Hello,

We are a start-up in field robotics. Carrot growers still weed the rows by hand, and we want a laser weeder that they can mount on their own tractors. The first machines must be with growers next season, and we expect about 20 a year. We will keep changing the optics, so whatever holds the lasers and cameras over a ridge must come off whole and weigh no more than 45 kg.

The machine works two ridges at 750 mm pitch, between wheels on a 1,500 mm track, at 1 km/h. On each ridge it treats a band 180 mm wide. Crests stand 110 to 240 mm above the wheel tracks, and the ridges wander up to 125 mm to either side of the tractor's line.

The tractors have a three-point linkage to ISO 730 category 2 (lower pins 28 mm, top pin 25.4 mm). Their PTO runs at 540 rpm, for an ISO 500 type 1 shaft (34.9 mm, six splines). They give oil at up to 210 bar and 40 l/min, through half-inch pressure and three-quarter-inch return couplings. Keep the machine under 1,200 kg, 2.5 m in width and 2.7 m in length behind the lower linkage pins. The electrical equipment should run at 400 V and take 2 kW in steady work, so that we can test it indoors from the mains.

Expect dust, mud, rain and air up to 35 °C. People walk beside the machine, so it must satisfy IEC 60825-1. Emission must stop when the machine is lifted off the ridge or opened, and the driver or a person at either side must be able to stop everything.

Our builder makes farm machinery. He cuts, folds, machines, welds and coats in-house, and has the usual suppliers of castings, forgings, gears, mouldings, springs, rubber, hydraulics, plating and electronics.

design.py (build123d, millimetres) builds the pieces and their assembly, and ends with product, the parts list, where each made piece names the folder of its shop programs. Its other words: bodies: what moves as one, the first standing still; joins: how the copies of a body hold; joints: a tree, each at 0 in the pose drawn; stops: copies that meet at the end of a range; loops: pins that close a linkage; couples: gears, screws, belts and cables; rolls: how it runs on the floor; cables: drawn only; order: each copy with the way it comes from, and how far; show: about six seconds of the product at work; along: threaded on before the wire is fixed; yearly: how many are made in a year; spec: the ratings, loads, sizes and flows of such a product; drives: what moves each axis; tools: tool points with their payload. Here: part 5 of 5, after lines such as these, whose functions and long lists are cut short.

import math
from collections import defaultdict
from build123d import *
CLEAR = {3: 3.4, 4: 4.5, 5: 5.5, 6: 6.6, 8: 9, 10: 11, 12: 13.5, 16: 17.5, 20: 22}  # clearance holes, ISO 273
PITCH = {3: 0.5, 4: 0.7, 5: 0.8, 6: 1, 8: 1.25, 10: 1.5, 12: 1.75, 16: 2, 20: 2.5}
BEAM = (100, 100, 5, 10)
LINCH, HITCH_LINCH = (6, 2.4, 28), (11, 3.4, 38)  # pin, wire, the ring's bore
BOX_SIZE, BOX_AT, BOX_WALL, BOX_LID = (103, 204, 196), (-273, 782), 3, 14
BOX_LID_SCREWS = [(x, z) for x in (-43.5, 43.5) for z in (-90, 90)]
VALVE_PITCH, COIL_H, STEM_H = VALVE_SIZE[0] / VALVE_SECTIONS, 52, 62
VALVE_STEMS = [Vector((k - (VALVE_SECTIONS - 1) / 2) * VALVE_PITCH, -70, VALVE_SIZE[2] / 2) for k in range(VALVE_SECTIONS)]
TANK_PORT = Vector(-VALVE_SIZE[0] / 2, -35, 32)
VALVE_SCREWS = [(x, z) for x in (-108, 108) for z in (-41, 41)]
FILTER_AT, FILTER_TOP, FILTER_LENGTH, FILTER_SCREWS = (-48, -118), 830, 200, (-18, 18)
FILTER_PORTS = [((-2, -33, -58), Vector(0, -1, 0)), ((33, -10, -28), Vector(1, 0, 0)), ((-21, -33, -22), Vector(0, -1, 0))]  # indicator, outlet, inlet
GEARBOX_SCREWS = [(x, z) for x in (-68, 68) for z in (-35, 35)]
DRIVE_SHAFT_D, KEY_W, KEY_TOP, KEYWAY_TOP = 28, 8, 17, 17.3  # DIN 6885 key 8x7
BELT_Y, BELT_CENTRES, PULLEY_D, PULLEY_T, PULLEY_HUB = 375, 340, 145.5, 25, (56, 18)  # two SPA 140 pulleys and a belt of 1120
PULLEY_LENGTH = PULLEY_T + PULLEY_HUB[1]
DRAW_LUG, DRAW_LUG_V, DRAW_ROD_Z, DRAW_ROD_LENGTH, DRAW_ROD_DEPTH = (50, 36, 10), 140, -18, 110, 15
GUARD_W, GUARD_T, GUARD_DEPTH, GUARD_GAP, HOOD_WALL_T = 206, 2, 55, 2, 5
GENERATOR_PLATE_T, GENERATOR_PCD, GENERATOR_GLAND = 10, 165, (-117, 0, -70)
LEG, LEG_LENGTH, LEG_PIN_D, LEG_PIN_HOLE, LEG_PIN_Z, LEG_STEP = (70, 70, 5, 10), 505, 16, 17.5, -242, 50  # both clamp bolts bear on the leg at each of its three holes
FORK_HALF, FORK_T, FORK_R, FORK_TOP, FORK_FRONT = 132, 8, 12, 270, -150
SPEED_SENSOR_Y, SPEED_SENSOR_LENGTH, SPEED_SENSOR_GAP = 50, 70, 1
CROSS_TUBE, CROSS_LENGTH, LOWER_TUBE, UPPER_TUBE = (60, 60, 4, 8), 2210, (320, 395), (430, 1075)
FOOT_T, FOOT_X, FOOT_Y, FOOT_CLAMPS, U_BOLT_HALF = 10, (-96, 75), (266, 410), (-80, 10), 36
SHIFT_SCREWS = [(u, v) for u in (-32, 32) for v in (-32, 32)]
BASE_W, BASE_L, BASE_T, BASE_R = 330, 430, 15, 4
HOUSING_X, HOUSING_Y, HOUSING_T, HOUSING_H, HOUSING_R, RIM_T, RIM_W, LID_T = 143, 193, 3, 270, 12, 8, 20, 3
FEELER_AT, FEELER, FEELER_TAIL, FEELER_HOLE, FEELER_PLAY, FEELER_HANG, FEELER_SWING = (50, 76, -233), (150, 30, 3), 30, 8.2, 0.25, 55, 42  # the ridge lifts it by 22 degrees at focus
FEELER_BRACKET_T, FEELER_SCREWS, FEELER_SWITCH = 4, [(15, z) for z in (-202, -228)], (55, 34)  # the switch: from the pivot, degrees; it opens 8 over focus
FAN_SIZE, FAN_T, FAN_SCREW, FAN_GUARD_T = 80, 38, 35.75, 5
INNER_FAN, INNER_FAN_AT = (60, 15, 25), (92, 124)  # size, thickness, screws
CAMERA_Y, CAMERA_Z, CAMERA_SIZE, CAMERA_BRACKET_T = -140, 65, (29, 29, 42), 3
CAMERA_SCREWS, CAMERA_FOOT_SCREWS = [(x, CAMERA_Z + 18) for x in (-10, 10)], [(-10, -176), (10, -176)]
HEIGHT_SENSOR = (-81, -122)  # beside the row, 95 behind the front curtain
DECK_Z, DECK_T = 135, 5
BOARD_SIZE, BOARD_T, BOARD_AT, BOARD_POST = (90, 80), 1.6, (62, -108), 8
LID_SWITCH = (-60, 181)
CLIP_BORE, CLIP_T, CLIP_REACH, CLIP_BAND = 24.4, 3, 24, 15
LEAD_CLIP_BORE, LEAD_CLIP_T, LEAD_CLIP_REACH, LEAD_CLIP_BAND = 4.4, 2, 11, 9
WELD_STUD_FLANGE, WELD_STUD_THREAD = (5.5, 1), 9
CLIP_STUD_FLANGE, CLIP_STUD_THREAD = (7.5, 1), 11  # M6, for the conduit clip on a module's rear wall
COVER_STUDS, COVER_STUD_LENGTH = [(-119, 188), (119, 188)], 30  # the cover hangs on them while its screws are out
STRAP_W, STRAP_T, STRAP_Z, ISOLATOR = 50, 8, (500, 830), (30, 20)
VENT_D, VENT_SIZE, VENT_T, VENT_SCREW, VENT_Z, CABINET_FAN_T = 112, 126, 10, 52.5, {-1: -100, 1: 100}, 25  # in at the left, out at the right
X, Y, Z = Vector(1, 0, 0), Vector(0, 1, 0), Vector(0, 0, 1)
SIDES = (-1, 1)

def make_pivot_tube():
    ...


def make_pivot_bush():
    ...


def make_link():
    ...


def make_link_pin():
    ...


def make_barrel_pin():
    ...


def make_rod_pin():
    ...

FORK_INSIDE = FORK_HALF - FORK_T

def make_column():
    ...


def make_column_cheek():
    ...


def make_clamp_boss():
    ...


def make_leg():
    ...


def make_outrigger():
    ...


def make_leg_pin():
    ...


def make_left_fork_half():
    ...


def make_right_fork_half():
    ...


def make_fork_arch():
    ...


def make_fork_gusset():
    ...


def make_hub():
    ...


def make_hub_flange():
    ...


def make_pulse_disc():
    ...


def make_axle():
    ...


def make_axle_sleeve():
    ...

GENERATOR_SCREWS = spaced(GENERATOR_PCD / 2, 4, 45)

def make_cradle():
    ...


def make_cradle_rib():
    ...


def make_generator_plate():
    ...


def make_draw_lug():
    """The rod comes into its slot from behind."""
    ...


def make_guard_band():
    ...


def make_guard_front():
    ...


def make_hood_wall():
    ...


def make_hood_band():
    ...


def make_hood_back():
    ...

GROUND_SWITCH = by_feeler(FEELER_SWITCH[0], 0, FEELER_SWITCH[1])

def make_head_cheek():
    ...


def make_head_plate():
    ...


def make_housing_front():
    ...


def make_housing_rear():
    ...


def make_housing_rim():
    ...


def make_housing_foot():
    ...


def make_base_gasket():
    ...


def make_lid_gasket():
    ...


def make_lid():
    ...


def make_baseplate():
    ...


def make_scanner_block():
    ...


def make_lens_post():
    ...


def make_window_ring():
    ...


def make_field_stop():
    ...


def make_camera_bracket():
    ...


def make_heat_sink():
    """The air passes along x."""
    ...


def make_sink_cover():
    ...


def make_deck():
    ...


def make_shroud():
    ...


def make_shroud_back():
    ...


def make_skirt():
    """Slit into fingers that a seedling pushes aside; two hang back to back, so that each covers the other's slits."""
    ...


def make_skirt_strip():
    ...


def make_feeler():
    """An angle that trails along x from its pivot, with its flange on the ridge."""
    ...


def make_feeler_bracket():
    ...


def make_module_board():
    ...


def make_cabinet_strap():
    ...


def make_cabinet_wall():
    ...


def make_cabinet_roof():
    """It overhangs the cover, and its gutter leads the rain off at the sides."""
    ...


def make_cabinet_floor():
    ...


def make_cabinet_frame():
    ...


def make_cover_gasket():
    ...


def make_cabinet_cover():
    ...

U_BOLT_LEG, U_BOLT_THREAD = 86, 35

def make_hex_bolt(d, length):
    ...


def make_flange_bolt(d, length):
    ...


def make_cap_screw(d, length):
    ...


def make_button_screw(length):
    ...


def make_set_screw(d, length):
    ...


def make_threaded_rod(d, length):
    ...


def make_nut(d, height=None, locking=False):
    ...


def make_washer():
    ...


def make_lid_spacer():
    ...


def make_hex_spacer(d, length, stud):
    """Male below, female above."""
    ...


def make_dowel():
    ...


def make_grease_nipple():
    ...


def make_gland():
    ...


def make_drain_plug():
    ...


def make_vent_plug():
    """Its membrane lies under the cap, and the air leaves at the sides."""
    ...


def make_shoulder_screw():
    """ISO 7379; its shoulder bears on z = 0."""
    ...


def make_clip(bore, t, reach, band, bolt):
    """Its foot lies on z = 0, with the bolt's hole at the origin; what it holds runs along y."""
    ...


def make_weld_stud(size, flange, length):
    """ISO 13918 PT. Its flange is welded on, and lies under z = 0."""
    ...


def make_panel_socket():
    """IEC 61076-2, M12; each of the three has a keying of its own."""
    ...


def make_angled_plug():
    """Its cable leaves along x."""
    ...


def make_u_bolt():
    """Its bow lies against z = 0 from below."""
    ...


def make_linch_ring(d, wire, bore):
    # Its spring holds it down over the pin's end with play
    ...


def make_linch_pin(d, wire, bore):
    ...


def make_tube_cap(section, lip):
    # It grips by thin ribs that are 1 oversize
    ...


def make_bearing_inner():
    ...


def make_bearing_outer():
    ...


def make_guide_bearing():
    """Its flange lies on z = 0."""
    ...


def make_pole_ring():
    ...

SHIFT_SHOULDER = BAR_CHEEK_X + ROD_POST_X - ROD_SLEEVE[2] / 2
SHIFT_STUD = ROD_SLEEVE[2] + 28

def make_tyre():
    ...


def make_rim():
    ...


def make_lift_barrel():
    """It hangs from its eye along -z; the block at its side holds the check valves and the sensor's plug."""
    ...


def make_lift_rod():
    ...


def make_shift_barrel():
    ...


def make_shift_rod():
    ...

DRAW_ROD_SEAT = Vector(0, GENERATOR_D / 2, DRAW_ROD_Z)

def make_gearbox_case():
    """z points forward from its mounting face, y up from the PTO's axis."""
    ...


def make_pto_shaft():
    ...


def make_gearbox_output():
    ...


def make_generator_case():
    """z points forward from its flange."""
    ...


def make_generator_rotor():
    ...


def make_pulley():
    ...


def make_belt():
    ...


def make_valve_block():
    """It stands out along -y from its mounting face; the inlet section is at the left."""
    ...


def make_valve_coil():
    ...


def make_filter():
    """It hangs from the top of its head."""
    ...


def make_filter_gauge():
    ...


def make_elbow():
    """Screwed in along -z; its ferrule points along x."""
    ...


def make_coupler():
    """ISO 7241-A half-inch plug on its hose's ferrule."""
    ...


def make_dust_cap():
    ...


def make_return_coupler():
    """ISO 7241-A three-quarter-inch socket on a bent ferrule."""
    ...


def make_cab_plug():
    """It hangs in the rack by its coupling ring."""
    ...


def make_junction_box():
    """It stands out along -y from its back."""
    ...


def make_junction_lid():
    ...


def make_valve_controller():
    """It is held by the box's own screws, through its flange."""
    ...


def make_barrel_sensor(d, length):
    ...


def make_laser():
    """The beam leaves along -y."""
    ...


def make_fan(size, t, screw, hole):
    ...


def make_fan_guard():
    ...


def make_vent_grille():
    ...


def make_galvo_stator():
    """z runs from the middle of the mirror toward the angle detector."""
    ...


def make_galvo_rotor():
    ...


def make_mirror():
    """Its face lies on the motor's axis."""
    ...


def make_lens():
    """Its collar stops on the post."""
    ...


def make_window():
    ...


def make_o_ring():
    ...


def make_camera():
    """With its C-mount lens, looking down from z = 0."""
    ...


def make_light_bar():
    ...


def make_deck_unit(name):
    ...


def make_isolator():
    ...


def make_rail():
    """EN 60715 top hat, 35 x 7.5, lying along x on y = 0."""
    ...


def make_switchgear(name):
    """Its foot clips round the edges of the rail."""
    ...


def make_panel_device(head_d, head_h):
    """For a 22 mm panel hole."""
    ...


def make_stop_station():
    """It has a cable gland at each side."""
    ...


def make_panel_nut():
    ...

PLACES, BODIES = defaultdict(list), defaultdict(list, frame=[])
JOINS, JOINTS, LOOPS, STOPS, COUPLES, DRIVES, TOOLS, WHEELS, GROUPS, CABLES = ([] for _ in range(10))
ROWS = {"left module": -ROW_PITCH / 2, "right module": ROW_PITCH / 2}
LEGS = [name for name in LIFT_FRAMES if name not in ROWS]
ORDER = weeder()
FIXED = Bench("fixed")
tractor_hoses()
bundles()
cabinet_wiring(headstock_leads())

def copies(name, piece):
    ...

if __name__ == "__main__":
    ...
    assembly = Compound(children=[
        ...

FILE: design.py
        *copies("Pivot tube", make_pivot_tube()),  # Pivot tube
        *copies("Pivot bush", make_pivot_bush()),  # Pivot bush
        *copies("Link", make_link()),  # Link
        *copies("Link pin", make_link_pin()),  # Link pin
        *copies("Barrel pin", make_barrel_pin()),  # Barrel pin
        *copies("Rod pin", make_rod_pin()),  # Rod pin
        *copies("Column", make_column()),  # Column
        *copies("Column cheek", make_column_cheek()),  # Column cheek
        *copies("Clamp boss", make_clamp_boss()),  # Clamp boss
        *copies("Leg", make_leg()),  # Leg
        *copies("Outrigger", make_outrigger()),  # Outrigger
        *copies("Leg pin", make_leg_pin()),  # Leg pin
        *copies("Right fork half", make_right_fork_half()),  # Right fork half
        *copies("Left fork half", make_left_fork_half()),  # Left fork half
        *copies("Fork arch", make_fork_arch()),  # Fork arch
        *copies("Fork gusset", make_fork_gusset()),  # Fork gusset
        *copies("Hub", make_hub()),  # Hub
        *copies("Hub flange", make_hub_flange()),  # Hub flange
        *copies("Pulse disc", make_pulse_disc()),  # Pulse disc
        *copies("Axle", make_axle()),  # Axle
        *copies("Axle sleeve", make_axle_sleeve()),  # Axle sleeve
        *copies("Cradle", make_cradle()),  # Cradle
        *copies("Cradle rib", make_cradle_rib()),  # Cradle rib
        *copies("Generator plate", make_generator_plate()),  # Generator plate
        *copies("Draw lug", make_draw_lug()),  # Draw lug
        *copies("Guard band", make_guard_band()),  # Guard band
        *copies("Guard front", make_guard_front()),  # Guard front
        *copies("Hood wall", make_hood_wall()),  # Hood wall
        *copies("Hood band", make_hood_band()),  # Hood band
        *copies("Hood back", make_hood_back()),  # Hood back
        *copies("Head cheek", make_head_cheek()),  # Head cheek
        *copies("Head plate", make_head_plate()),  # Head plate
        *copies("Housing front", make_housing_front()),  # Housing front
        *copies("Housing rear", make_housing_rear()),  # Housing rear
        *copies("Housing rim", make_housing_rim()),  # Housing rim
        *copies("Housing foot", make_housing_foot()),  # Housing foot
        *copies("Base gasket", make_base_gasket()),  # Base gasket

        *copies("Lid gasket", make_lid_gasket()),  # Lid gasket
        *copies("Lid", make_lid()),  # Lid
        *copies("Baseplate", make_baseplate()),  # Baseplate
        *copies("Scanner block", make_scanner_block()),  # Scanner block
        *copies("Lens post", make_lens_post()),  # Lens post
        *copies("Window ring", make_window_ring()),  # Window ring
        *copies("Field stop", make_field_stop()),  # Field stop
        *copies("Camera bracket", make_camera_bracket()),  # Camera bracket
        *copies("Heat sink", make_heat_sink()),  # Heat sink
        *copies("Sink cover", make_sink_cover()),  # Sink cover
        *copies("Deck", make_deck()),  # Deck
        *copies("Shroud", make_shroud()),  # Shroud
        *copies("Shroud back", make_shroud_back()),  # Shroud back
        *copies("Skirt", make_skirt()),  # Skirt
        *copies("Skirt strip", make_skirt_strip()),  # Skirt strip
        *copies("Feeler", make_feeler()),  # Feeler
        *copies("Feeler bracket", make_feeler_bracket()),  # Feeler bracket
        *copies("Module board", make_module_board()),  # Module board
        *copies("Cabinet strap", make_cabinet_strap()),  # Cabinet strap
        *copies("Cabinet wall", make_cabinet_wall()),  # Cabinet wall
        *copies("Cabinet roof", make_cabinet_roof()),  # Cabinet roof
        *copies("Cabinet floor", make_cabinet_floor()),  # Cabinet floor
        *copies("Cabinet frame", make_cabinet_frame()),  # Cabinet frame
        *copies("Cover gasket", make_cover_gasket()),  # Cover gasket
        *copies("Cabinet cover", make_cabinet_cover()),  # Cabinet cover
        *copies("Flange bolt M10x16", make_flange_bolt(10, 16)),  # Flange bolt M10x16
        *copies("Flange bolt M10x25", make_flange_bolt(10, 25)),  # Flange bolt M10x25
        *copies("Flange bolt M10x30", make_flange_bolt(10, 30)),  # Flange bolt M10x30
        *copies("Flange bolt M10x80", make_flange_bolt(10, 80)),  # Flange bolt M10x80
        *copies("Flange bolt M12x20", make_flange_bolt(12, 20)),  # Flange bolt M12x20
        *copies("Flange bolt M12x25", make_flange_bolt(12, 25)),  # Flange bolt M12x25
        *copies("Flange bolt M12x30", make_flange_bolt(12, 30)),  # Flange bolt M12x30
        *copies("Flange bolt M12x35", make_flange_bolt(12, 35)),  # Flange bolt M12x35
        *copies("Flange bolt M16x160", make_flange_bolt(16, 160)),  # Flange bolt M16x160
        *copies("Bolt M6x12", make_hex_bolt(6, 12)),  # Bolt M6x12
        *copies("Bolt M6x16", make_hex_bolt(6, 16)),  # Bolt M6x16
        *copies("Bolt M6x30", make_hex_bolt(6, 30)),  # Bolt M6x30
        *copies("Bolt M8x10", make_hex_bolt(8, 10)),  # Bolt M8x10
        *copies("Bolt M8x16", make_hex_bolt(8, 16)),  # Bolt M8x16
        *copies("Bolt M8x20", make_hex_bolt(8, 20)),  # Bolt M8x20
        *copies("Bolt M8x25", make_hex_bolt(8, 25)),  # Bolt M8x25
        *copies("Bolt M16x50", make_hex_bolt(16, 50)),  # Bolt M16x50
        *copies("Cap screw M3x6", make_cap_screw(3, 6)),  # Cap screw M3x6
        *copies("Cap screw M3x8", make_cap_screw(3, 8)),  # Cap screw M3x8
        *copies("Cap screw M3x20", make_cap_screw(3, 20)),  # Cap screw M3x20
        *copies("Cap screw M4x16", make_cap_screw(4, 16)),  # Cap screw M4x16
        *copies("Cap screw M4x20", make_cap_screw(4, 20)),  # Cap screw M4x20
        *copies("Cap screw M4x25", make_cap_screw(4, 25)),  # Cap screw M4x25
        *copies("Cap screw M4x45", make_cap_screw(4, 45)),  # Cap screw M4x45
        *copies("Cap screw M4x50", make_cap_screw(4, 50)),  # Cap screw M4x50
        *copies("Button screw M5x10", make_button_screw(10)),  # Button screw M5x10
        *copies("Button screw M5x12", make_button_screw(12)),  # Button screw M5x12
        *copies("Button screw M5x16", make_button_screw(16)),  # Button screw M5x16
        *copies("Set screw M4x6", make_set_screw(4, 6)),  # Set screw M4x6
        *copies("Set screw M6x10", make_set_screw(6, 10)),  # Set screw M6x10
        *copies("Draw rod", make_threaded_rod(12, DRAW_ROD_LENGTH)),  # Draw rod
        *copies("Cover stud", make_threaded_rod(5, COVER_STUD_LENGTH)),  # Cover stud
        *copies("Shoulder screw", make_shoulder_screw()),  # Shoulder screw
        *copies("Lock nut M4", make_nut(4, locking=True)),  # Lock nut M4
        *copies("Lock nut M5", make_nut(5, locking=True)),  # Lock nut M5
        *copies("Lock nut M6", make_nut(6, locking=True)),  # Lock nut M6
        *copies("Lock nut M8", make_nut(8, locking=True)),  # Lock nut M8
        *copies("Lock nut M10", make_nut(10, locking=True)),  # Lock nut M10
        *copies("Lock nut M12", make_nut(12, locking=True)),  # Lock nut M12
        *copies("Lock nut M16", make_nut(16, locking=True)),  # Lock nut M16
        *copies("Lock nut M20", make_nut(20, locking=True)),  # Lock nut M20
        *copies("Thin nut M16", make_nut(16, 8)),  # Thin nut M16
        *copies("Nut M12", make_nut(12)),  # Nut M12
        *copies("Washer M8", make_washer()),  # Washer M8
        *copies("Lid spacer", make_lid_spacer()),  # Lid spacer
        *copies("Gland nut", make_nut(16, 5)),  # Gland nut
        *copies("Sensor nut", make_nut(12, 4)),  # Sensor nut
        *copies("Height sensor nut", make_nut(18, 4)),  # Height sensor nut
        *copies("Lid switch nut", make_nut(8, 4)),  # Lid switch nut
        *copies("Coil nut", make_nut(16, 8)),  # Coil nut
        *copies("Sealing screw", make_button_screw(12)),  # Sealing screw
        *copies("Grease nipple", make_grease_nipple()),  # Grease nipple
        *copies("Panel nut", make_panel_nut()),  # Panel nut
        *copies("Deck post", make_hex_spacer(5, DECK_Z - BASE_T, 8)),  # Deck post
        *copies("Board post", make_hex_spacer(3, BOARD_POST, 5)),  # Board post
        *copies("Guard post", make_hex_spacer(6, GUARD_DEPTH, 10)),  # Guard post
        *copies("Dowel", make_dowel()),  # Dowel
        *copies("Gland", make_gland()),  # Gland
        *copies("Drain plug", make_drain_plug()),  # Drain plug
        *copies("Vent plug", make_vent_plug()),  # Vent plug
        *copies("Conduit clip", make_clip(CLIP_BORE, CLIP_T, CLIP_REACH, CLIP_BAND, 6)),  # Conduit clip
        *copies("Lead clip", make_clip(LEAD_CLIP_BORE, LEAD_CLIP_T, LEAD_CLIP_REACH, LEAD_CLIP_BAND, 4)),  # Lead clip
        *copies("Weld stud", make_weld_stud(4, WELD_STUD_FLANGE, WELD_STUD_THREAD)),  # Weld stud
        *copies("Clip stud", make_weld_stud(6, CLIP_STUD_FLANGE, CLIP_STUD_THREAD)),  # Clip stud
        *copies("Power socket", make_panel_socket()),  # Power socket
        *copies("Power plug", make_angled_plug()),  # Power plug
        *copies("Data socket", make_panel_socket()),  # Data socket
        *copies("Data plug", make_angled_plug()),  # Data plug
        *copies("Safety socket", make_panel_socket()),  # Safety socket
        *copies("Safety plug", make_angled_plug()),  # Safety plug
        *copies("U-bolt", make_u_bolt()),  # U-bolt
        *copies("Linch pin", make_linch_pin(*LINCH)),  # Linch pin
        *copies("Linch ring", make_linch_ring(*LINCH)),  # Linch ring
        *copies("Hitch linch pin", make_linch_pin(*HITCH_LINCH)),  # Hitch linch pin
        *copies("Hitch linch ring", make_linch_ring(*HITCH_LINCH)),  # Hitch linch ring
        *copies("Leg cap", make_tube_cap(LEG, 6)),  # Leg cap
        *copies("Tube cap", make_tube_cap(CROSS_TUBE, 5)),  # Tube cap
        *copies("Beam cap", make_tube_cap(BEAM, 5)),  # Beam cap
        *copies("Bearing inner ring", make_bearing_inner()),  # Bearing inner ring
        *copies("Bearing outer ring", make_bearing_outer()),  # Bearing outer ring
        *copies("Guide bearing", make_guide_bearing()),  # Guide bearing
        *copies("Tyre", make_tyre()),  # Tyre
        *copies("Rim", make_rim()),  # Rim
        *copies("Lift barrel", make_lift_barrel()),  # Lift barrel
        *copies("Lift rod", make_lift_rod()),  # Lift rod
        *copies("Shift barrel", make_shift_barrel()),  # Shift barrel
        *copies("Shift rod", make_shift_rod()),  # Shift rod
        *copies("Gearbox", make_gearbox_case()),  # Gearbox
        *copies("PTO shaft", make_pto_shaft()),  # PTO shaft
        *copies("Gearbox output", make_gearbox_output()),  # Gearbox output
        *copies("Generator", make_generator_case()),  # Generator
        *copies("Generator rotor", make_generator_rotor()),  # Generator rotor
        *copies("Pulley", make_pulley()),  # Pulley
        *copies("Belt", make_belt()),  # Belt
        *copies("Valve block", make_valve_block()),  # Valve block
        *copies("Valve coil", make_valve_coil()),  # Valve coil
        *copies("Filter", make_filter()),  # Filter
        *copies("Filter gauge", make_filter_gauge()),  # Filter gauge
        *copies("Elbow", make_elbow()),  # Elbow
        *copies("Coupler", make_coupler()),  # Coupler
        *copies("Dust cap", make_dust_cap()),  # Dust cap
        *copies("Return coupler", make_return_coupler()),  # Return coupler
        *copies("Cab plug", make_cab_plug()),  # Cab plug
        *copies("Junction box", make_junction_box()),  # Junction box
        *copies("Junction lid", make_junction_lid()),  # Junction lid
        *copies("Valve controller", make_valve_controller()),  # Valve controller
        *copies("Speed sensor", make_barrel_sensor(12, SPEED_SENSOR_LENGTH)),  # Speed sensor
        *copies("Pole ring", make_pole_ring()),  # Pole ring
        *copies("Height sensor", make_barrel_sensor(18, 60)),  # Height sensor
        *copies("Lid switch", make_barrel_sensor(8, 30)),  # Lid switch
        *copies("Ground switch", make_barrel_sensor(12, 45)),  # Ground switch
        *copies("Laser", make_laser()),  # Laser
        *copies("Cabinet fan", make_fan(120, CABINET_FAN_T, VENT_SCREW, CLEAR[4])),  # Cabinet fan
        *copies("Vent grille", make_vent_grille()),  # Vent grille
        *copies("Mirror", make_mirror()),  # Mirror
        *copies("Fan", make_fan(FAN_SIZE, FAN_T, FAN_SCREW, CLEAR[4])),  # Fan
        *copies("Fan guard", make_fan_guard()),  # Fan guard
        *copies("Inner fan", make_fan(*INNER_FAN, CLEAR[3])),  # Inner fan
        *copies("Galvo stator", make_galvo_stator()),  # Galvo stator
        *copies("Galvo rotor", make_galvo_rotor()),  # Galvo rotor
        *copies("Lens", make_lens()),  # Lens
        *copies("Window", make_window()),  # Window
        *copies("Window seal", make_o_ring()),  # Window seal
        *copies("Camera", make_camera()),  # Camera
        *copies("Light bar", make_light_bar()),  # Light bar
        *copies("Computer", make_deck_unit("Computer")),  # Computer
        *copies("Mirror amplifier", make_deck_unit("Mirror amplifier")),  # Mirror amplifier
        *copies("Converter", make_deck_unit("Converter")),  # Converter
        *copies("Isolator", make_isolator()),  # Isolator
        *copies("Rail", make_rail()),  # Rail
        *copies("Breaker", make_switchgear("Breaker")),  # Breaker
        *copies("Voltage relay", make_switchgear("Voltage relay")),  # Voltage relay
        *copies("Insulation monitor", make_switchgear("Insulation monitor")),  # Insulation monitor
        *copies("Mains contactor", make_switchgear("Mains contactor")),  # Mains contactor
        *copies("Contactor", make_switchgear("Contactor")),  # Contactor
        *copies("Valve contactor", make_switchgear("Valve contactor")),  # Valve contactor
        *copies("Safety relay", make_switchgear("Safety relay")),  # Safety relay
        *copies("Network switch", make_switchgear("Network switch")),  # Network switch
        *copies("Laser supply", make_switchgear("Laser supply")),  # Laser supply
        *copies("Control supply", make_switchgear("Control supply")),  # Control supply
        *copies("Fuse block", make_switchgear("Fuse block")),  # Fuse block
        *copies("Terminal block", make_switchgear("Terminal block")),  # Terminal block
        *copies("Earth terminal", make_switchgear("Earth terminal")),  # Earth terminal
        *copies("End clamp", make_switchgear("End clamp")),  # End clamp
        *copies("Stop button", make_panel_device(40, 30)),  # Stop button
        *copies("Side stop button", make_stop_station()),  # Side stop button
        *copies("Emission lamp", make_panel_device(26, 24)),  # Emission lamp
        *copies("Key switch", make_panel_device(24, 20)),  # Key switch
    ])

S235, S355, C45, SHAFT, BRONZE = "mild steel S235", "structural steel S355", "steel C45", "hardened shaft steel", "phosphor bronze"
AL5052, AL6061, AL6063, EPDM, FR4 = "aluminium 5052-H32", "aluminium 6061-T6", "aluminium 6063-T6", "rubber EPDM", "FR4"
CR, FOAM = "rubber CR", "foam"  # chloroprene, which puts itself out; closed-cell EPDM
RED, BLACK, BLUE, GREY, GREEN = "#c8101a paint", "#17191a paint", "#1b2f7a paint", "#8f989b paint", "green plastic"
ZINC, CHROME, BARE_BRONZE, ANODISED, BRIGHT, RUBBER, BLACK_PLASTIC = "zinc steel", "chrome", "bronze", "black anodised aluminium", "aluminium", "black rubber", "black plastic"
LINCH_PIN = "linch pin 6 with spring clip ring, DIN 11023"
HITCH_LINCH_PIN = "linch pin 11 with spring clip ring, ISO 7072"
WHEEL = "turf wheel 20x8.00-10"
LIFT_CYLINDER = "hydraulic cylinder 40/25 x 200, 160 bar, with check valves and position sensor"
SHIFT_CYLINDER = "hydraulic cylinder 50/30 x 300, 160 bar, with check valves and position sensor"
GEARBOX = "PTO gearbox 1:2.78, 10 kW, with an extended output bearing"
GENERATOR = "permanent-magnet generator 400 V 4 kVA at 1500 rpm, 3000 rpm at most, with three 6 A fuses"
GALVO = "galvanometer motor 15 V 3 A with angle detector"


def made(folder, material, finish, *threads):
    return {"folder": folder, "material": material, "finish": finish, **({"threads": list(threads)} if threads else {})}


def thread(male, d, start, end, pitch=None):
    return {"male": male, "d": d, "pitch": pitch or PITCH[d], "from": list(start), "to": list(end)}


def unit(name, material, finish, grams, *threads):
    return {"bought": name, "material": material, "finish": finish, "grams": grams, **({"threads": list(threads)} if threads else {})}


def flange_bolt(d, length, grade=8.8):
    grams = round(0.0062 * d * d * (length + 2.3 * d))
    return unit(f"serrated flange bolt DIN 6921 M{d}x{length} {grade}", "steel", ZINC, grams, thread(True, d, (0, 0, -length), (0, 0, min(0, 45 - length))))


def hex_spacer(d, length, stud, grams):
    return unit(f"hex spacer M{d}x{length}, male and female", "steel", ZINC, grams, thread(True, d, (0, 0, 0), (0, 0, -stud)), thread(False, d, (0, 0, length), (0, 0, length - 2 * d)))


def panel_socket(kind):
    return unit(f"panel socket M12 with leads, {kind}", "brass", "chrome", 25, thread(True, 16, (0, 0, 0), (0, 0, -10), 1.5), thread(True, 12, (0, 0, 4), (0, 0, 16), 1))


def angled_plug(kind):
    return unit(f"angled plug M12 IP67, {kind}", "PA6", BLACK_PLASTIC, 30, thread(False, 12, (0, 0, 6), (0, 0, 16), 1))


def aimed(first, second):
    return {joint["name"]: first if "first" in joint["name"] else second for joint in JOINTS if joint["name"].endswith("mirror")}


def heights(names, stroke):
    return {f"{name} height": stroke for name in names}


product = {
    "name": "Laser weeder",
    "yearly": 20,
    "pieces": {
        "Main beam": made("main_beam", S355, RED),
        "Beam end": made("beam_end", S355, RED),
        "Side plate": made("side_plate", S355, RED),
        "Outer hitch plate": made("outer_hitch_plate", S355, RED),
        "Inner hitch plate": made("inner_hitch_plate", S355, RED),
        "Hitch bridge": made("hitch_bridge", S355, RED),
        "Shoulder": made("shoulder", S355, RED),
        "Shoulder gusset": made("shoulder_gusset", S355, RED),
        "Back wall": made("back_wall", S355, RED),
        "Mast cheek": made("mast_cheek", S355, RED),
        "Mast web": made("mast_web", S355, RED),
        "Lower ring": made("lower_ring", S355, RED),
        "Top ring": made("top_ring", S355, RED),
        "Lower pin": made("lower_pin", C45, ZINC),
        "Top pin": made("top_pin", C45, ZINC),
        "Gearbox plate": made("gearbox_plate", S355, RED),
        "Hose rack": made("hose_rack", S355, ZINC),
        "Filter bracket": made("filter_bracket", S235, ZINC),
        "End web": made("end_web", S355, RED),
        "End rib": made("end_rib", S355, RED),
        "Outer rib": made("outer_rib", S355, RED),
        "Spacer front": made("spacer_front", S355, BLACK),
        "Spacer tube": made("spacer_tube", S355, BLACK),
        "Spacer back": made("spacer_back", S355, BLACK),
        "Red post": made("post", S235, RED),
        "Black post": made("post", S235, BLACK),
        "Post foot": made("post_foot", S355, RED),
        "Black post foot": made("post_foot", S355, BLACK),
        "Post seat": made("post_seat", S355, RED),
        "Black post seat": made("post_seat", S355, BLACK),
        "Tube clamp": made("tube_clamp", S355, BLACK),
        "Cross tube": made("cross_tube", S355, RED),
        "Bar cheek": made("bar_cheek", S355, BLACK),
        "Side arm": made("side_arm", S355, BLACK),
        "Arm strap": made("arm_strap", S355, BLACK),
        "Arm plate": made("clamp_plate", S355, BLACK),
        "Rear beam": made("rear_beam", S355, RED),
        "Guide bar": made("guide_bar", SHAFT, CHROME),
        "Bar cap": made("bar_cap", S355, ZINC),
        "Toolbar": made("toolbar", S355, BLACK),
        "Carriage plate": made("carriage_plate", S355, BLACK),
        "Hose arm": made("hose_arm", S355, RED),
        "Hose bracket": made("hose_bracket", S355, BLACK),
        "Rod post": made("rod_post", S355, BLACK),
        "Rod sleeve": made("rod_sleeve", S355, BLACK),
        "Clamp plate": made("clamp_plate", S355, RED),
        "Cylinder arm": made("cylinder_arm", S355, RED),
        "Lower cheek": made("lower_cheek", S355, RED),
        "Pivot tube": made("pivot_tube", S355, RED),
        "Pivot bush": made("pivot_bush", BRONZE, BARE_BRONZE),
        "Link": made("link", S355, RED),
        "Link pin": made("link_pin", SHAFT, ZINC),
        "Barrel pin": made("barrel_pin", C45, ZINC),
        "Rod pin": made("rod_pin", C45, ZINC),
        "Column": made("column", S355, RED),
        "Column cheek": made("column_cheek", S355, RED),
        "Clamp boss": made("clamp_boss", S355, RED),
        "Leg": made("leg", S355, BLACK),
        "Outrigger": made("outrigger", S355, BLACK),
        "Leg pin": made("leg_pin", C45, ZINC),
        "Right fork half": made("right_fork_half", S235, BLACK),
        "Left fork half": made("left_fork_half", S235, BLACK, thread(False, 12, (-FORK_HALF, SPEED_SENSOR_Y, 0), (-FORK_INSIDE, SPEED_SENSOR_Y, 0), 1)),
        "Fork arch": made("fork_arch", S355, BLACK),
        "Fork gusset": made("fork_gusset", S355, BLACK),
        "Hub": made("hub", S355, BLACK),
        "Hub flange": made("hub_flange", S355, BLACK),
        "Pulse disc": made("pulse_disc", S355, BLACK),
        "Axle": made("axle", C45, ZINC),
        "Axle sleeve": made("axle_sleeve", S355, BLACK),
        "Cradle": made("cradle", S355, BLACK),
        "Cradle rib": made("cradle_rib", S355, BLACK),
        "Generator plate": made("generator_plate", S355, BLACK),
        "Draw lug": made("draw_lug", S355, BLACK),
        "Guard band": made("guard_band", S235, BLUE),
        "Guard front": made("guard_front", S235, BLUE),
        "Hood wall": made("hood_wall", S355, BLACK),
        "Hood band": made("hood_band", S235, BLACK),
        "Hood back": made("hood_back", S235, BLACK),
        "Head cheek": made("head_cheek", S355, RED),
        "Head plate": made("head_plate", S355, RED),
        "Housing front": made("housing_front", AL5052, BLACK),
        "Housing rear": made("housing_rear", AL5052, BLACK),
        "Housing rim": made("housing_rim", AL5052, BLACK, thread(False, 8, (*LID_SWITCH, 0), (*LID_SWITCH, RIM_T), 1)),
        "Housing foot": made("housing_foot", AL5052, BLACK),
        "Base gasket": made("base_gasket", EPDM, RUBBER),
        "Lid gasket": made("lid_gasket", FOAM, RUBBER),
        "Lid": made("lid", AL5052, BLACK),
        "Baseplate": made("baseplate", AL6061, ANODISED, thread(False, 18, (*HEIGHT_SENSOR, 0), (*HEIGHT_SENSOR, BASE_T), 1)),
        "Scanner block": made("scanner_block", AL6061, ANODISED),
        "Lens post": made("lens_post", AL6061, ANODISED),
        "Window ring": made("window_ring", AL5052, ANODISED),
        "Field stop": made("field_stop", AL5052, ANODISED),
        "Camera bracket": made("camera_bracket", AL5052, ANODISED),
        "Heat sink": made("heat_sink", AL6063, BRIGHT),
        "Sink cover": made("sink_cover", AL5052, BRIGHT),
        "Deck": made("deck", AL5052, BRIGHT),
        "Shroud": made("shroud", AL5052, ANODISED),
        "Shroud back": made("shroud_back", AL5052, ANODISED),
        "Skirt": made("skirt", CR, RUBBER),
        "Skirt strip": made("skirt_strip", AL5052, BRIGHT),
        "Feeler": made("feeler", S235, ZINC),
        "Feeler bracket": made("feeler_bracket", S235, ZINC, thread(False, 12, (FEELER_AT[0], *GROUND_SWITCH), (FEELER_AT[0] - FEELER_BRACKET_T, *GROUND_SWITCH), 1)),
        "Module board": made("module_board", FR4, GREEN),
        "Cabinet strap": made("cabinet_strap", S355, RED),
        "Cabinet wall": made("cabinet_wall", S235, GREY),
        "Cabinet roof": made("cabinet_roof", S235, GREY),
        "Cabinet floor": made("cabinet_floor", S235, GREY),
        "Cabinet frame": made("cabinet_frame", S235, GREY),
        "Cover gasket": made("cover_gasket", FOAM, RUBBER),
        "Cabinet cover": made("cabinet_cover", S235, GREY),
        "Flange bolt M10x16": flange_bolt(10, 16),
        "Flange bolt M10x25": flange_bolt(10, 25),
        "Flange bolt M10x30": flange_bolt(10, 30),
        "Flange bolt M10x80": flange_bolt(10, 80),
        "Flange bolt M12x20": flange_bolt(12, 20, 10.9),
        "Flange bolt M12x25": flange_bolt(12, 25),
        "Flange bolt M12x30": flange_bolt(12, 30),
        "Flange bolt M12x35": flange_bolt(12, 35),
        "Flange bolt M16x160": flange_bolt(16, 160),
        "Bolt M6x12": {"bought": "ISO4017 M6x12"},
        "Bolt M6x16": {"bought": "ISO4017 M6x16"},
        "Bolt M6x30": {"bought": "ISO4017 M6x30"},
        "Bolt M8x10": {"bought": "ISO4017 M8x10"},
        "Bolt M8x16": {"bought": "ISO4017 M8x16"},
        "Bolt M8x20": {"bought": "ISO4017 M8x20"},
        "Bolt M8x25": {"bought": "ISO4017 M8x25"},
        "Bolt M16x50": {"bought": "ISO4017 M16x50"},
        "Cap screw M3x6": {"bought": "ISO4762 M3x6"},
        "Cap screw M3x8": {"bought": "ISO4762 M3x8"},
        "Cap screw M3x20": {"bought": "ISO4762 M3x20"},
        "Cap screw M4x16": {"bought": "ISO4762 M4x16"},
        "Cap screw M4x20": {"bought": "ISO4762 M4x20"},
        "Cap screw M4x25": {"bought": "ISO4762 M4x25"},
        "Cap screw M4x45": {"bought": "ISO4762 M4x45"},
        "Cap screw M4x50": {"bought": "ISO4762 M4x50"},
        "Button screw M5x10": {"bought": "ISO7380 M5x10"},
        "Button screw M5x12": {"bought": "ISO7380 M5x12"},
        "Button screw M5x16": {"bought": "ISO7380 M5x16"},
        "Set screw M4x6": {"bought": "ISO4026 M4x6"},
        "Set screw M6x10": {"bought": "ISO4026 M6x10"},
        "Draw rod": {"bought": "ROD M12x110"},
        "Cover stud": {"bought": "ROD M5x30"},
        "Shoulder screw": unit("shoulder screw 8x3.5, M6", "stainless steel 304", "steel", 10, thread(True, 6, (0, 0, 0), (0, 0, -13))),
        "Lock nut M4": {"bought": "ISO10511 M4"},
        "Lock nut M5": {"bought": "ISO7040 M5"},
        "Lock nut M6": {"bought": "ISO7040 M6"},
        "Lock nut M8": {"bought": "ISO7040 M8"},
        "Lock nut M10": {"bought": "ISO7040 M10"},
        "Lock nut M12": {"bought": "ISO7040 M12"},
        "Lock nut M16": {"bought": "ISO7040 M16"},
        "Lock nut M20": {"bought": "ISO7040 M20"},
        "Thin nut M16": {"bought": "ISO4035 M16"},
        "Nut M12": {"bought": "ISO4032 M12"},
        "Washer M8": {"bought": "ISO7089 M8"},
        "Lid spacer": unit("plain spacer 8x5.3x2.5", "aluminium", "aluminium", 0.2),
        "Gland nut": unit("gland lock nut M16x1.5", "brass", "chrome", 8, thread(False, 16, (0, 0, 0), (0, 0, 5), 1.5)),
        "Sensor nut": unit("sensor nut M12x1", "brass", "chrome", 4, thread(False, 12, (0, 0, 0), (0, 0, 4), 1)),
        "Height sensor nut": unit("sensor nut M18x1", "brass", "chrome", 8, thread(False, 18, (0, 0, 0), (0, 0, 4), 1)),
        "Lid switch nut": unit("sensor nut M8x1", "brass", "chrome", 3, thread(False, 8, (0, 0, 0), (0, 0, 4), 1)),
        "Coil nut": unit("coil nut M16x1.5", "steel", ZINC, 16, thread(False, 16, (0, 0, 0), (0, 0, 8), 1.5)),
        "Sealing screw": unit("button screw M5x12 with a sealing ring under its head", "stainless steel 304", "steel", 3, thread(True, 5, (0, 0, 0), (0, 0, -12))),
        "Grease nipple": unit("grease nipple DIN 71412 A M6", "steel", ZINC, 3, thread(True, 6, (0, 0, 0), (0, 0, -5.5))),
        "Panel nut": unit("panel nut M22x1.5", "PA6", BLACK_PLASTIC, 3, thread(False, 22, (0, 0, 0), (0, 0, 6), 1.5)),
        "Deck post": hex_spacer(5, DECK_Z - BASE_T, 8, 48),
        "Board post": hex_spacer(3, BOARD_POST, 5, 2),
        "Guard post": hex_spacer(6, GUARD_DEPTH, 10, 38),
        "Dowel": {"bought": "ISO2338 4x12"},
        "Gland": {"bought": "GLAND M16", "finish": BLACK_PLASTIC},
        "Drain plug": unit("drain and breather plug M16x1.5, IP66", "PA6", BLACK_PLASTIC, 6, thread(True, 16, (0, 0, 0), (0, 0, -8), 1.5)),
        "Vent plug": unit("pressure vent M16x1.5 with an ePTFE membrane, IP67", "PA6", BLACK_PLASTIC, 4, thread(True, 16, (0, 0, 0), (0, 0, -10), 1.5)),
        "Conduit clip": unit("rubber-lined clip DIN 3016 for 24", "steel", ZINC, 20),
        "Lead clip": unit("rubber-lined clip DIN 3016 for 4", "steel", ZINC, 3),
        "Weld stud": unit("weld stud ISO 13918 PT M4x10, unplated", "steel", "steel", 1, thread(True, 4, (0, 0, 0), (0, 0, WELD_STUD_THREAD))),
        "Clip stud": unit("weld stud ISO 13918 PT M6x12, aluminium", "aluminium", "aluminium", 1, thread(True, 6, (0, 0, 0), (0, 0, CLIP_STUD_THREAD))),
        "Power socket": panel_socket("L-coded, 5 poles, 63 V 16 A"),
        "Power plug": angled_plug("L-coded, 5 poles, 63 V 16 A"),
        "Data socket": panel_socket("X-coded, 8 poles"),
        "Data plug": angled_plug("X-coded, 8 poles"),
        "Safety socket": panel_socket("A-coded, 8 poles"),
        "Safety plug": angled_plug("A-coded, 8 poles"),
        "U-bolt": unit("square U-bolt M10 for 60 tube", "steel", ZINC, 150, *[thread(True, 10, (0, s * U_BOLT_HALF, U_BOLT_LEG), (0, s * U_BOLT_HALF, U_BOLT_LEG - U_BOLT_THREAD)) for s in SIDES]),
        "Linch pin": unit(LINCH_PIN, "steel", ZINC, 14),
        "Linch ring": unit(LINCH_PIN, "spring steel", ZINC, 4),
        "Hitch linch pin": unit(HITCH_LINCH_PIN, "steel", ZINC, 52),
        "Hitch linch ring": unit(HITCH_LINCH_PIN, "spring steel", ZINC, 9),
        "Leg cap": unit("tube plug 70x70", "LDPE", BLACK_PLASTIC, 30),
        "Tube cap": unit("tube plug 60x60", "LDPE", BLACK_PLASTIC, 20),
        "Beam cap": unit("tube plug 100x100", "LDPE", BLACK_PLASTIC, 55),
        "Bearing inner ring": {"bought": "BEARING 6205"},
        "Bearing outer ring": {"bought": "BEARING 6205"},
        "Guide bearing": unit("flanged plain linear bearing 40x62x80, self-aligning, with wipers", "aluminium", "aluminium", 620),
        "Tyre": unit(WHEEL, "rubber", RUBBER, 5200),
        "Rim": unit(WHEEL, "steel", "#b9bcc0 paint", 4300),
        "Lift barrel": unit(LIFT_CYLINDER, "steel", BLACK, 3000),
        "Lift rod": unit(LIFT_CYLINDER, "steel", CHROME, 1700),
        "Shift barrel": unit(SHIFT_CYLINDER, "steel", BLACK, 5000, *[thread(False, 12, (u, v, 0), (u, v, 18)) for u, v in SHIFT_SCREWS]),
        "Shift rod": unit(SHIFT_CYLINDER, "steel", CHROME, 3400, thread(True, 20, (0, 0, SHIFT_SHOULDER + SHIFT_STUD), (0, 0, SHIFT_SHOULDER + SHIFT_STUD - 40))),
        "Gearbox": unit(GEARBOX, "cast iron", "#9c2a26 paint", 11000, *[thread(False, 12, (x, y, 0), (x, y, 22)) for x, y in GEARBOX_SCREWS]),
        "PTO shaft": unit(GEARBOX, "steel", "blackened steel", 2800),
        "Gearbox output": unit(GEARBOX, "steel", "steel", 1600),
        "Generator": unit(GENERATOR, "aluminium", BLUE, 32000, *[thread(False, 10, (x, y, 0), (x, y, -20)) for x, y in GENERATOR_SCREWS], thread(False, 12, DRAW_ROD_SEAT, DRAW_ROD_SEAT - Y * (DRAW_ROD_DEPTH + 3)), thread(False, 16, GENERATOR_GLAND, Vector(GENERATOR_GLAND) - Z * 12, 1.5)),
        "Generator rotor": unit(GENERATOR, "steel", "steel", 12500),
        "Pulley": unit("pulley SPA 140, bore 28 with keyway", "cast iron", "blackened steel", 1900, thread(False, 6, (KEYWAY_TOP, 0, PULLEY_LENGTH / 2), (PULLEY_HUB[0] / 2, 0, PULLEY_LENGTH / 2))),
        "Belt": unit("wedge belt XPA 1120", "rubber", RUBBER, 130),
        "Valve block": unit("valve block 250 bar 40 l/min: 7 proportional sections, inlet with shut-off, reducing and relief valves", "aluminium", "aluminium", 10000, thread(False, 16, TANK_PORT, TANK_PORT + X * 8, 1.5), *[thread(False, 8, (x, 0, z), (x, -16, z)) for x, z in VALVE_SCREWS], *[thread(True, 16, stem + Z * STEM_H, stem + Z * (COIL_H - 2), 1.5) for stem in VALVE_STEMS]),
        "Valve coil": unit("twin valve coil 24 V 20 W with plug", "PBT-GF30", BLACK_PLASTIC, 280),
        "Filter": unit("pressure filter 10 micron 250 bar", "steel", BLACK, 3200, *[thread(False, 6, (-12, y, 0), (-12, y, -14)) for y in FILTER_SCREWS], *[thread(False, 16, at, Vector(at) - way * 8, 1.5) for at, way in FILTER_PORTS]),
        "Filter gauge": unit("clogging indicator M16x1.5", "PA6", "#1c5fc0 plastic", 60, thread(True, 16, (0, 0, 0), (0, 0, -8), 1.5)),
        "Elbow": unit("hose elbow M16x1.5, DN12", "steel", ZINC, 190, thread(True, 16, (0, 0, 0), (0, 0, -8), 1.5)),
        "Coupler": unit("push-pull plug ISO 7241-A 1/2", "steel", ZINC, 200),
        "Dust cap": unit("dust cap for a 1/2 plug", "TPE", "#c8141e plastic", 8),
        "Return coupler": unit("push-pull socket ISO 7241-A 3/4", "steel", ZINC, 480),
        "Cab plug": unit("cable plug M23, 12 poles, IP67", "PA6", BLACK_PLASTIC, 45),
        "Junction box": unit("junction box IP66", "PC", "#8f989b plastic", 380, *[thread(False, 4, (x, BOX_LID - BOX_SIZE[1], z), (x, BOX_LID + 14 - BOX_SIZE[1], z)) for x, z in BOX_LID_SCREWS]),
        "Junction lid": unit("junction box lid IP66", "PC", "#8f989b plastic", 90),
        "Valve controller": unit("valve controller 24 V 12 A, CAN, 14 outputs", "aluminium", "aluminium", 700),
        "Speed sensor": unit("magnetic encoder head M12x1, 24 V, quadrature, 64 counts a pole", "brass", "chrome", 60, thread(True, 12, (0, 0, 0), (0, 0, SPEED_SENSOR_LENGTH), 1)),
        "Pole ring": unit("magnetic encoder ring 110x2 on a steel backing, 64 poles", "steel", "blackened steel", 70),
        "Height sensor": unit("ultrasonic sensor M18x1, 24 V", "brass", "chrome", 60, thread(True, 18, (0, 0, 0), (0, 0, 60), 1)),
        "Lid switch": unit("inductive safety sensor M8x1, 24 V, two outputs", "stainless steel 304", "steel", 12, thread(True, 8, (0, 0, 0), (0, 0, 30), 1)),
        "Ground switch": unit("inductive safety sensor M12x1, 24 V, two outputs", "stainless steel 304", "steel", 35, thread(True, 12, (0, 0, 0), (0, 0, 45), 1)),
        "Laser": unit("diode laser module 450 nm 50 W with driver and thermistor, 48 V 5 A", "aluminium", ANODISED, 1300),
        "Cabinet fan": unit("fan 120x25 IP68 24 V 6 W", "PBT-GF30", BLACK_PLASTIC, 190),
        "Vent grille": unit("louvred vent with filter mat, for a 120 fan", "ABS", "#8f989b plastic", 90),
        "Mirror": unit("scanner mirror for a 10 beam, coated for 450 nm", "glass", CHROME, 1.2),
        "Fan": unit("fan 80x38 IP68 24 V 12 W", "PBT-GF30", BLACK_PLASTIC, 190),
        "Fan guard": unit("guard with a dust mesh, for an 80 fan", "PA6", BLACK_PLASTIC, 18),
        "Inner fan": unit("fan 60x15 24 V 3 W", "PBT-GF30", BLACK_PLASTIC, 45),
        "Galvo stator": unit(GALVO, "steel", "brass", 140),
        "Galvo rotor": unit(GALVO, "steel", CHROME, 20),
        "Lens": unit("focusing lens f 450 in a 30 barrel", "aluminium", ANODISED, 18),
        "Window": unit("coated silica window 50x3", "glass", "clear", 13),
        "Window seal": {"bought": "ORING 44x2"},
        "Camera": unit("global-shutter camera with 8 mm C-mount lens, 5 V 3 W", "aluminium", ANODISED, 150, *[thread(False, 3, (x, -CAMERA_SIZE[1] / 2, z - CAMERA_Z), (x, 6 - CAMERA_SIZE[1] / 2, z - CAMERA_Z)) for x, z in CAMERA_SCREWS]),
        "Light bar": unit("LED strobe bar IP67 24 V 10 W", "aluminium", "white plastic", 90),
        "Computer": unit("vision computer with scanner interface, 24 V 30 W", "aluminium", ANODISED, 620),
        "Mirror amplifier": unit("dual galvanometer amplifier, 15 V, 3 A a channel", "aluminium", "aluminium", 170),
        "Converter": unit("converter 48 V to +-15 V 12 A, 360 W", "aluminium", "aluminium", 320),
        "Isolator": unit("vibration mount 30x20, M8 both ends", "steel", RUBBER, 40, thread(False, 8, (0, 0, 0), (0, 0, 9)), thread(False, 8, (0, 0, ISOLATOR[1]), (0, 0, ISOLATOR[1] - 9))),
        "Rail": unit("top-hat rail EN 60715 35x7.5", "steel", ZINC, 130),
        "Breaker": unit("circuit breaker 690 V 6 A, 3 poles", "PC V0", "#c9ccce plastic", 350),
        "Voltage relay": unit("voltage and frequency relay, self-powered, for mains to 690 V", "PC V0", "#c9ccce plastic", 150),
        "Insulation monitor": unit("insulation monitor for mains to 690 V, with an alarm contact", "PC V0", "#c9ccce plastic", 220),
        "Mains contactor": unit("contactor 690 V 18 A, coil 400 V", "PC V0", "#c9ccce plastic", 400),
        "Contactor": unit("contactor 400 V 18 A, coil 24 V", "PC V0", "#c9ccce plastic", 450),
        "Valve contactor": unit("contactor 24 V DC 18 A, coil 24 V", "PC V0", "#c9ccce plastic", 450),
        "Safety relay": unit("two-channel safety relay 24 V, 20 inputs, 4 outputs", "PC V0", "#c9ccce plastic", 240),
        "Network switch": unit("Ethernet and CAN gateway 24 V 5 W", "PC V0", "#c9ccce plastic", 260),

        "Laser supply": unit("rail power supply 400 V to 48 V 20 A", "PC V0", "#c9ccce plastic", 2400),
        "Control supply": unit("rail power supply 400 V to 24 V 20 A", "PC V0", "#c9ccce plastic", 1300),
        "Fuse block": unit("two-pole fuse holder with 10x38 fuses, to 16 A", "PC V0", "#c9ccce plastic", 130),
        "Terminal block": unit("double-deck terminal block, 12 ways, 24 A", "PC V0", "#c9ccce plastic", 90),
        "Earth terminal": unit("earth terminal that bonds to its rail, 6 ways", "PC V0", "#8fb31d plastic", 45),
        "End clamp": unit("rail end clamp", "PC V0", "#c9ccce plastic", 12),
        "Stop button": unit("emergency stop button 22 mm, 2 contacts", "PA6", "#d01818 plastic", 60, thread(True, 22, (0, 0, 0), (0, 0, -42), 1.5)),
        "Side stop button": unit("emergency stop button in an IP66 box, 2 contacts", "PC", "#d01818 plastic", 190),
        "Emission lamp": unit("signal lamp 22 mm 24 V 0.5 W", "PA6", "#f0a010 plastic", 60, thread(True, 22, (0, 0, 0), (0, 0, -42), 1.5)),
        "Key switch": unit("key switch 22 mm 24 V", "PA6", "chrome", 60, thread(True, 22, (0, 0, 0), (0, 0, -42), 1.5)),
    },
    "bodies": dict(BODIES),
    # Welds are MAG fillets in steel, and TIG seams in the aluminium housings.
    # Flange bolts lock by their serrations, and nuts by their inserts; all other screws go in with thread-locker.
    "joins": JOINS,
    # A mirror's range is its motor's. At work the first keeps between -5 and 3 degrees and the second within 4, which the field stop passes: two beams treat 206 by 115 of the ridge.
    "joints": JOINTS,
    "loops": LOOPS,
    "stops": STOPS,
    "couples": COUPLES,
    "drives": DRIVES,
    "tools": TOOLS,
    "rolls": {"along": [0, -1, 0], "wheels": WHEELS},
    #   The voltage relay closes the mains contactor only from 360 to 460 V and 45 to 57 Hz, so that a PTO at the wrong speed reaches no supply.
    # Earth: the generator cable's earth core, the supplies and the insulation monitor meet on the two earth terminals; green-yellow leads bond these, cabinet, cover and frame.
    # 48 V 2 x 20 A: one rail supply for each module, behind two contactors in series; by a 16 A fuse and its power cable to both laser drivers (5 A each) and the converter (8.3 A for the milliseconds of a jump).
    # +-15 V 12 A: each module's converter, to its two mirror amplifiers and their four motors of 3 A.
    # 24 V 20 A, of which 17 are used: the control supply; to safety relay, gateway and cabinet fan (2 A), by a 6 A fuse and each power cable to the module board (3.3 A),
    #   and by the valve contactor, a 12 A fuse, the terminal block and the valve cable to the valve controller (8 A). 5 V: the module board's regulator, and the computer's USB for the camera.
    # Oil, up to 210 bar and 40 l/min from the tractor: pressure hose, filter, inlet section, valve sections, return hose.
    #   The inlet section shuts the oil off unless its coil has power, reduces it to the cylinders' 160 bar, and relieves at 170. The side shift's head side relieves at 100 bar: 20 kN either way.
    # Seven cylinders: a valve section each, driven by the valve controller through the coil lead; pilot check valves are their brakes.
    #   Each wrapped bundle holds a cylinder's two DN5 hoses and the lead of its position sensor; these join the sensor lead at the valve block.
    # Wheel encoder: its own lead to the valve controller. The valve cable carries the controller's CAN to the terminal block, and a lead takes it on to the gateway.
    # Eight mirror motors with their angle detectors: a channel of a mirror amplifier and a lead each; the computer commands the amplifiers.
    # Camera: to the computer, and that by the data cable to the gateway. Module board: inner fan J2, fans J4, strobes J5, height sensor J7, and each laser's own enable and thermistor, J6 and J8.
    # Safety relay, all by wires of their own, two channels each: the stop buttons on the cover and both side arms, and the driver's by the cab cable, valve cable and terminal block;
    #   both lid switches and both ground switches by the safety cables; the key switch, and the insulation monitor's contact.
    #   A stop button or an earth fault drops both contactors, the valve contactor and the shut-off valve: lasers, mirrors and cylinders stand.
    #   The key, an open lid or a feeler off the ridge drops both contactors: lasers and mirrors. The emission lamps are lit while these are closed.
    # The driver's terminal, with his stop button and emission lamp, stays in the cab and isn't drawn; the cab cable ends at its plug, and nothing runs without it
    # Loops: both modules' hose bundles and conduits, and the wheel encoder's lead, hang free from clip to clip, with slack for the whole side shift and lift; no tie holds them there.
    "cables": CABLES,
    "order": ORDER,
    "show": [
        {"move": {"pto": 270, **heights(LEGS, -45), **heights(ROWS, -70)}, "seconds": 1.3},
        {"move": {"pto": 540, "side shift": 120, "roll": 150, **heights(LEGS, 0)}, "seconds": 1.3},
        {"move": {"pto": 810, "side shift": -60, "roll": 350, **heights(ROWS, 40)}, "seconds": 1.4},
        {"move": {"pto": 990, "side shift": 0, "roll": 500, **aimed(3, -4)}, "seconds": 0.8},
        {"move": {"pto": 1110, "roll": 600, **aimed(-5, 2)}, "seconds": 0.6, "steady": True},
        {"move": {"pto": 1230, "roll": 700, **aimed(1, 4)}, "seconds": 0.6, "steady": True},
    ],
    "spec": {"grams": 940000, "volts": 400, "watts": 2000},
}
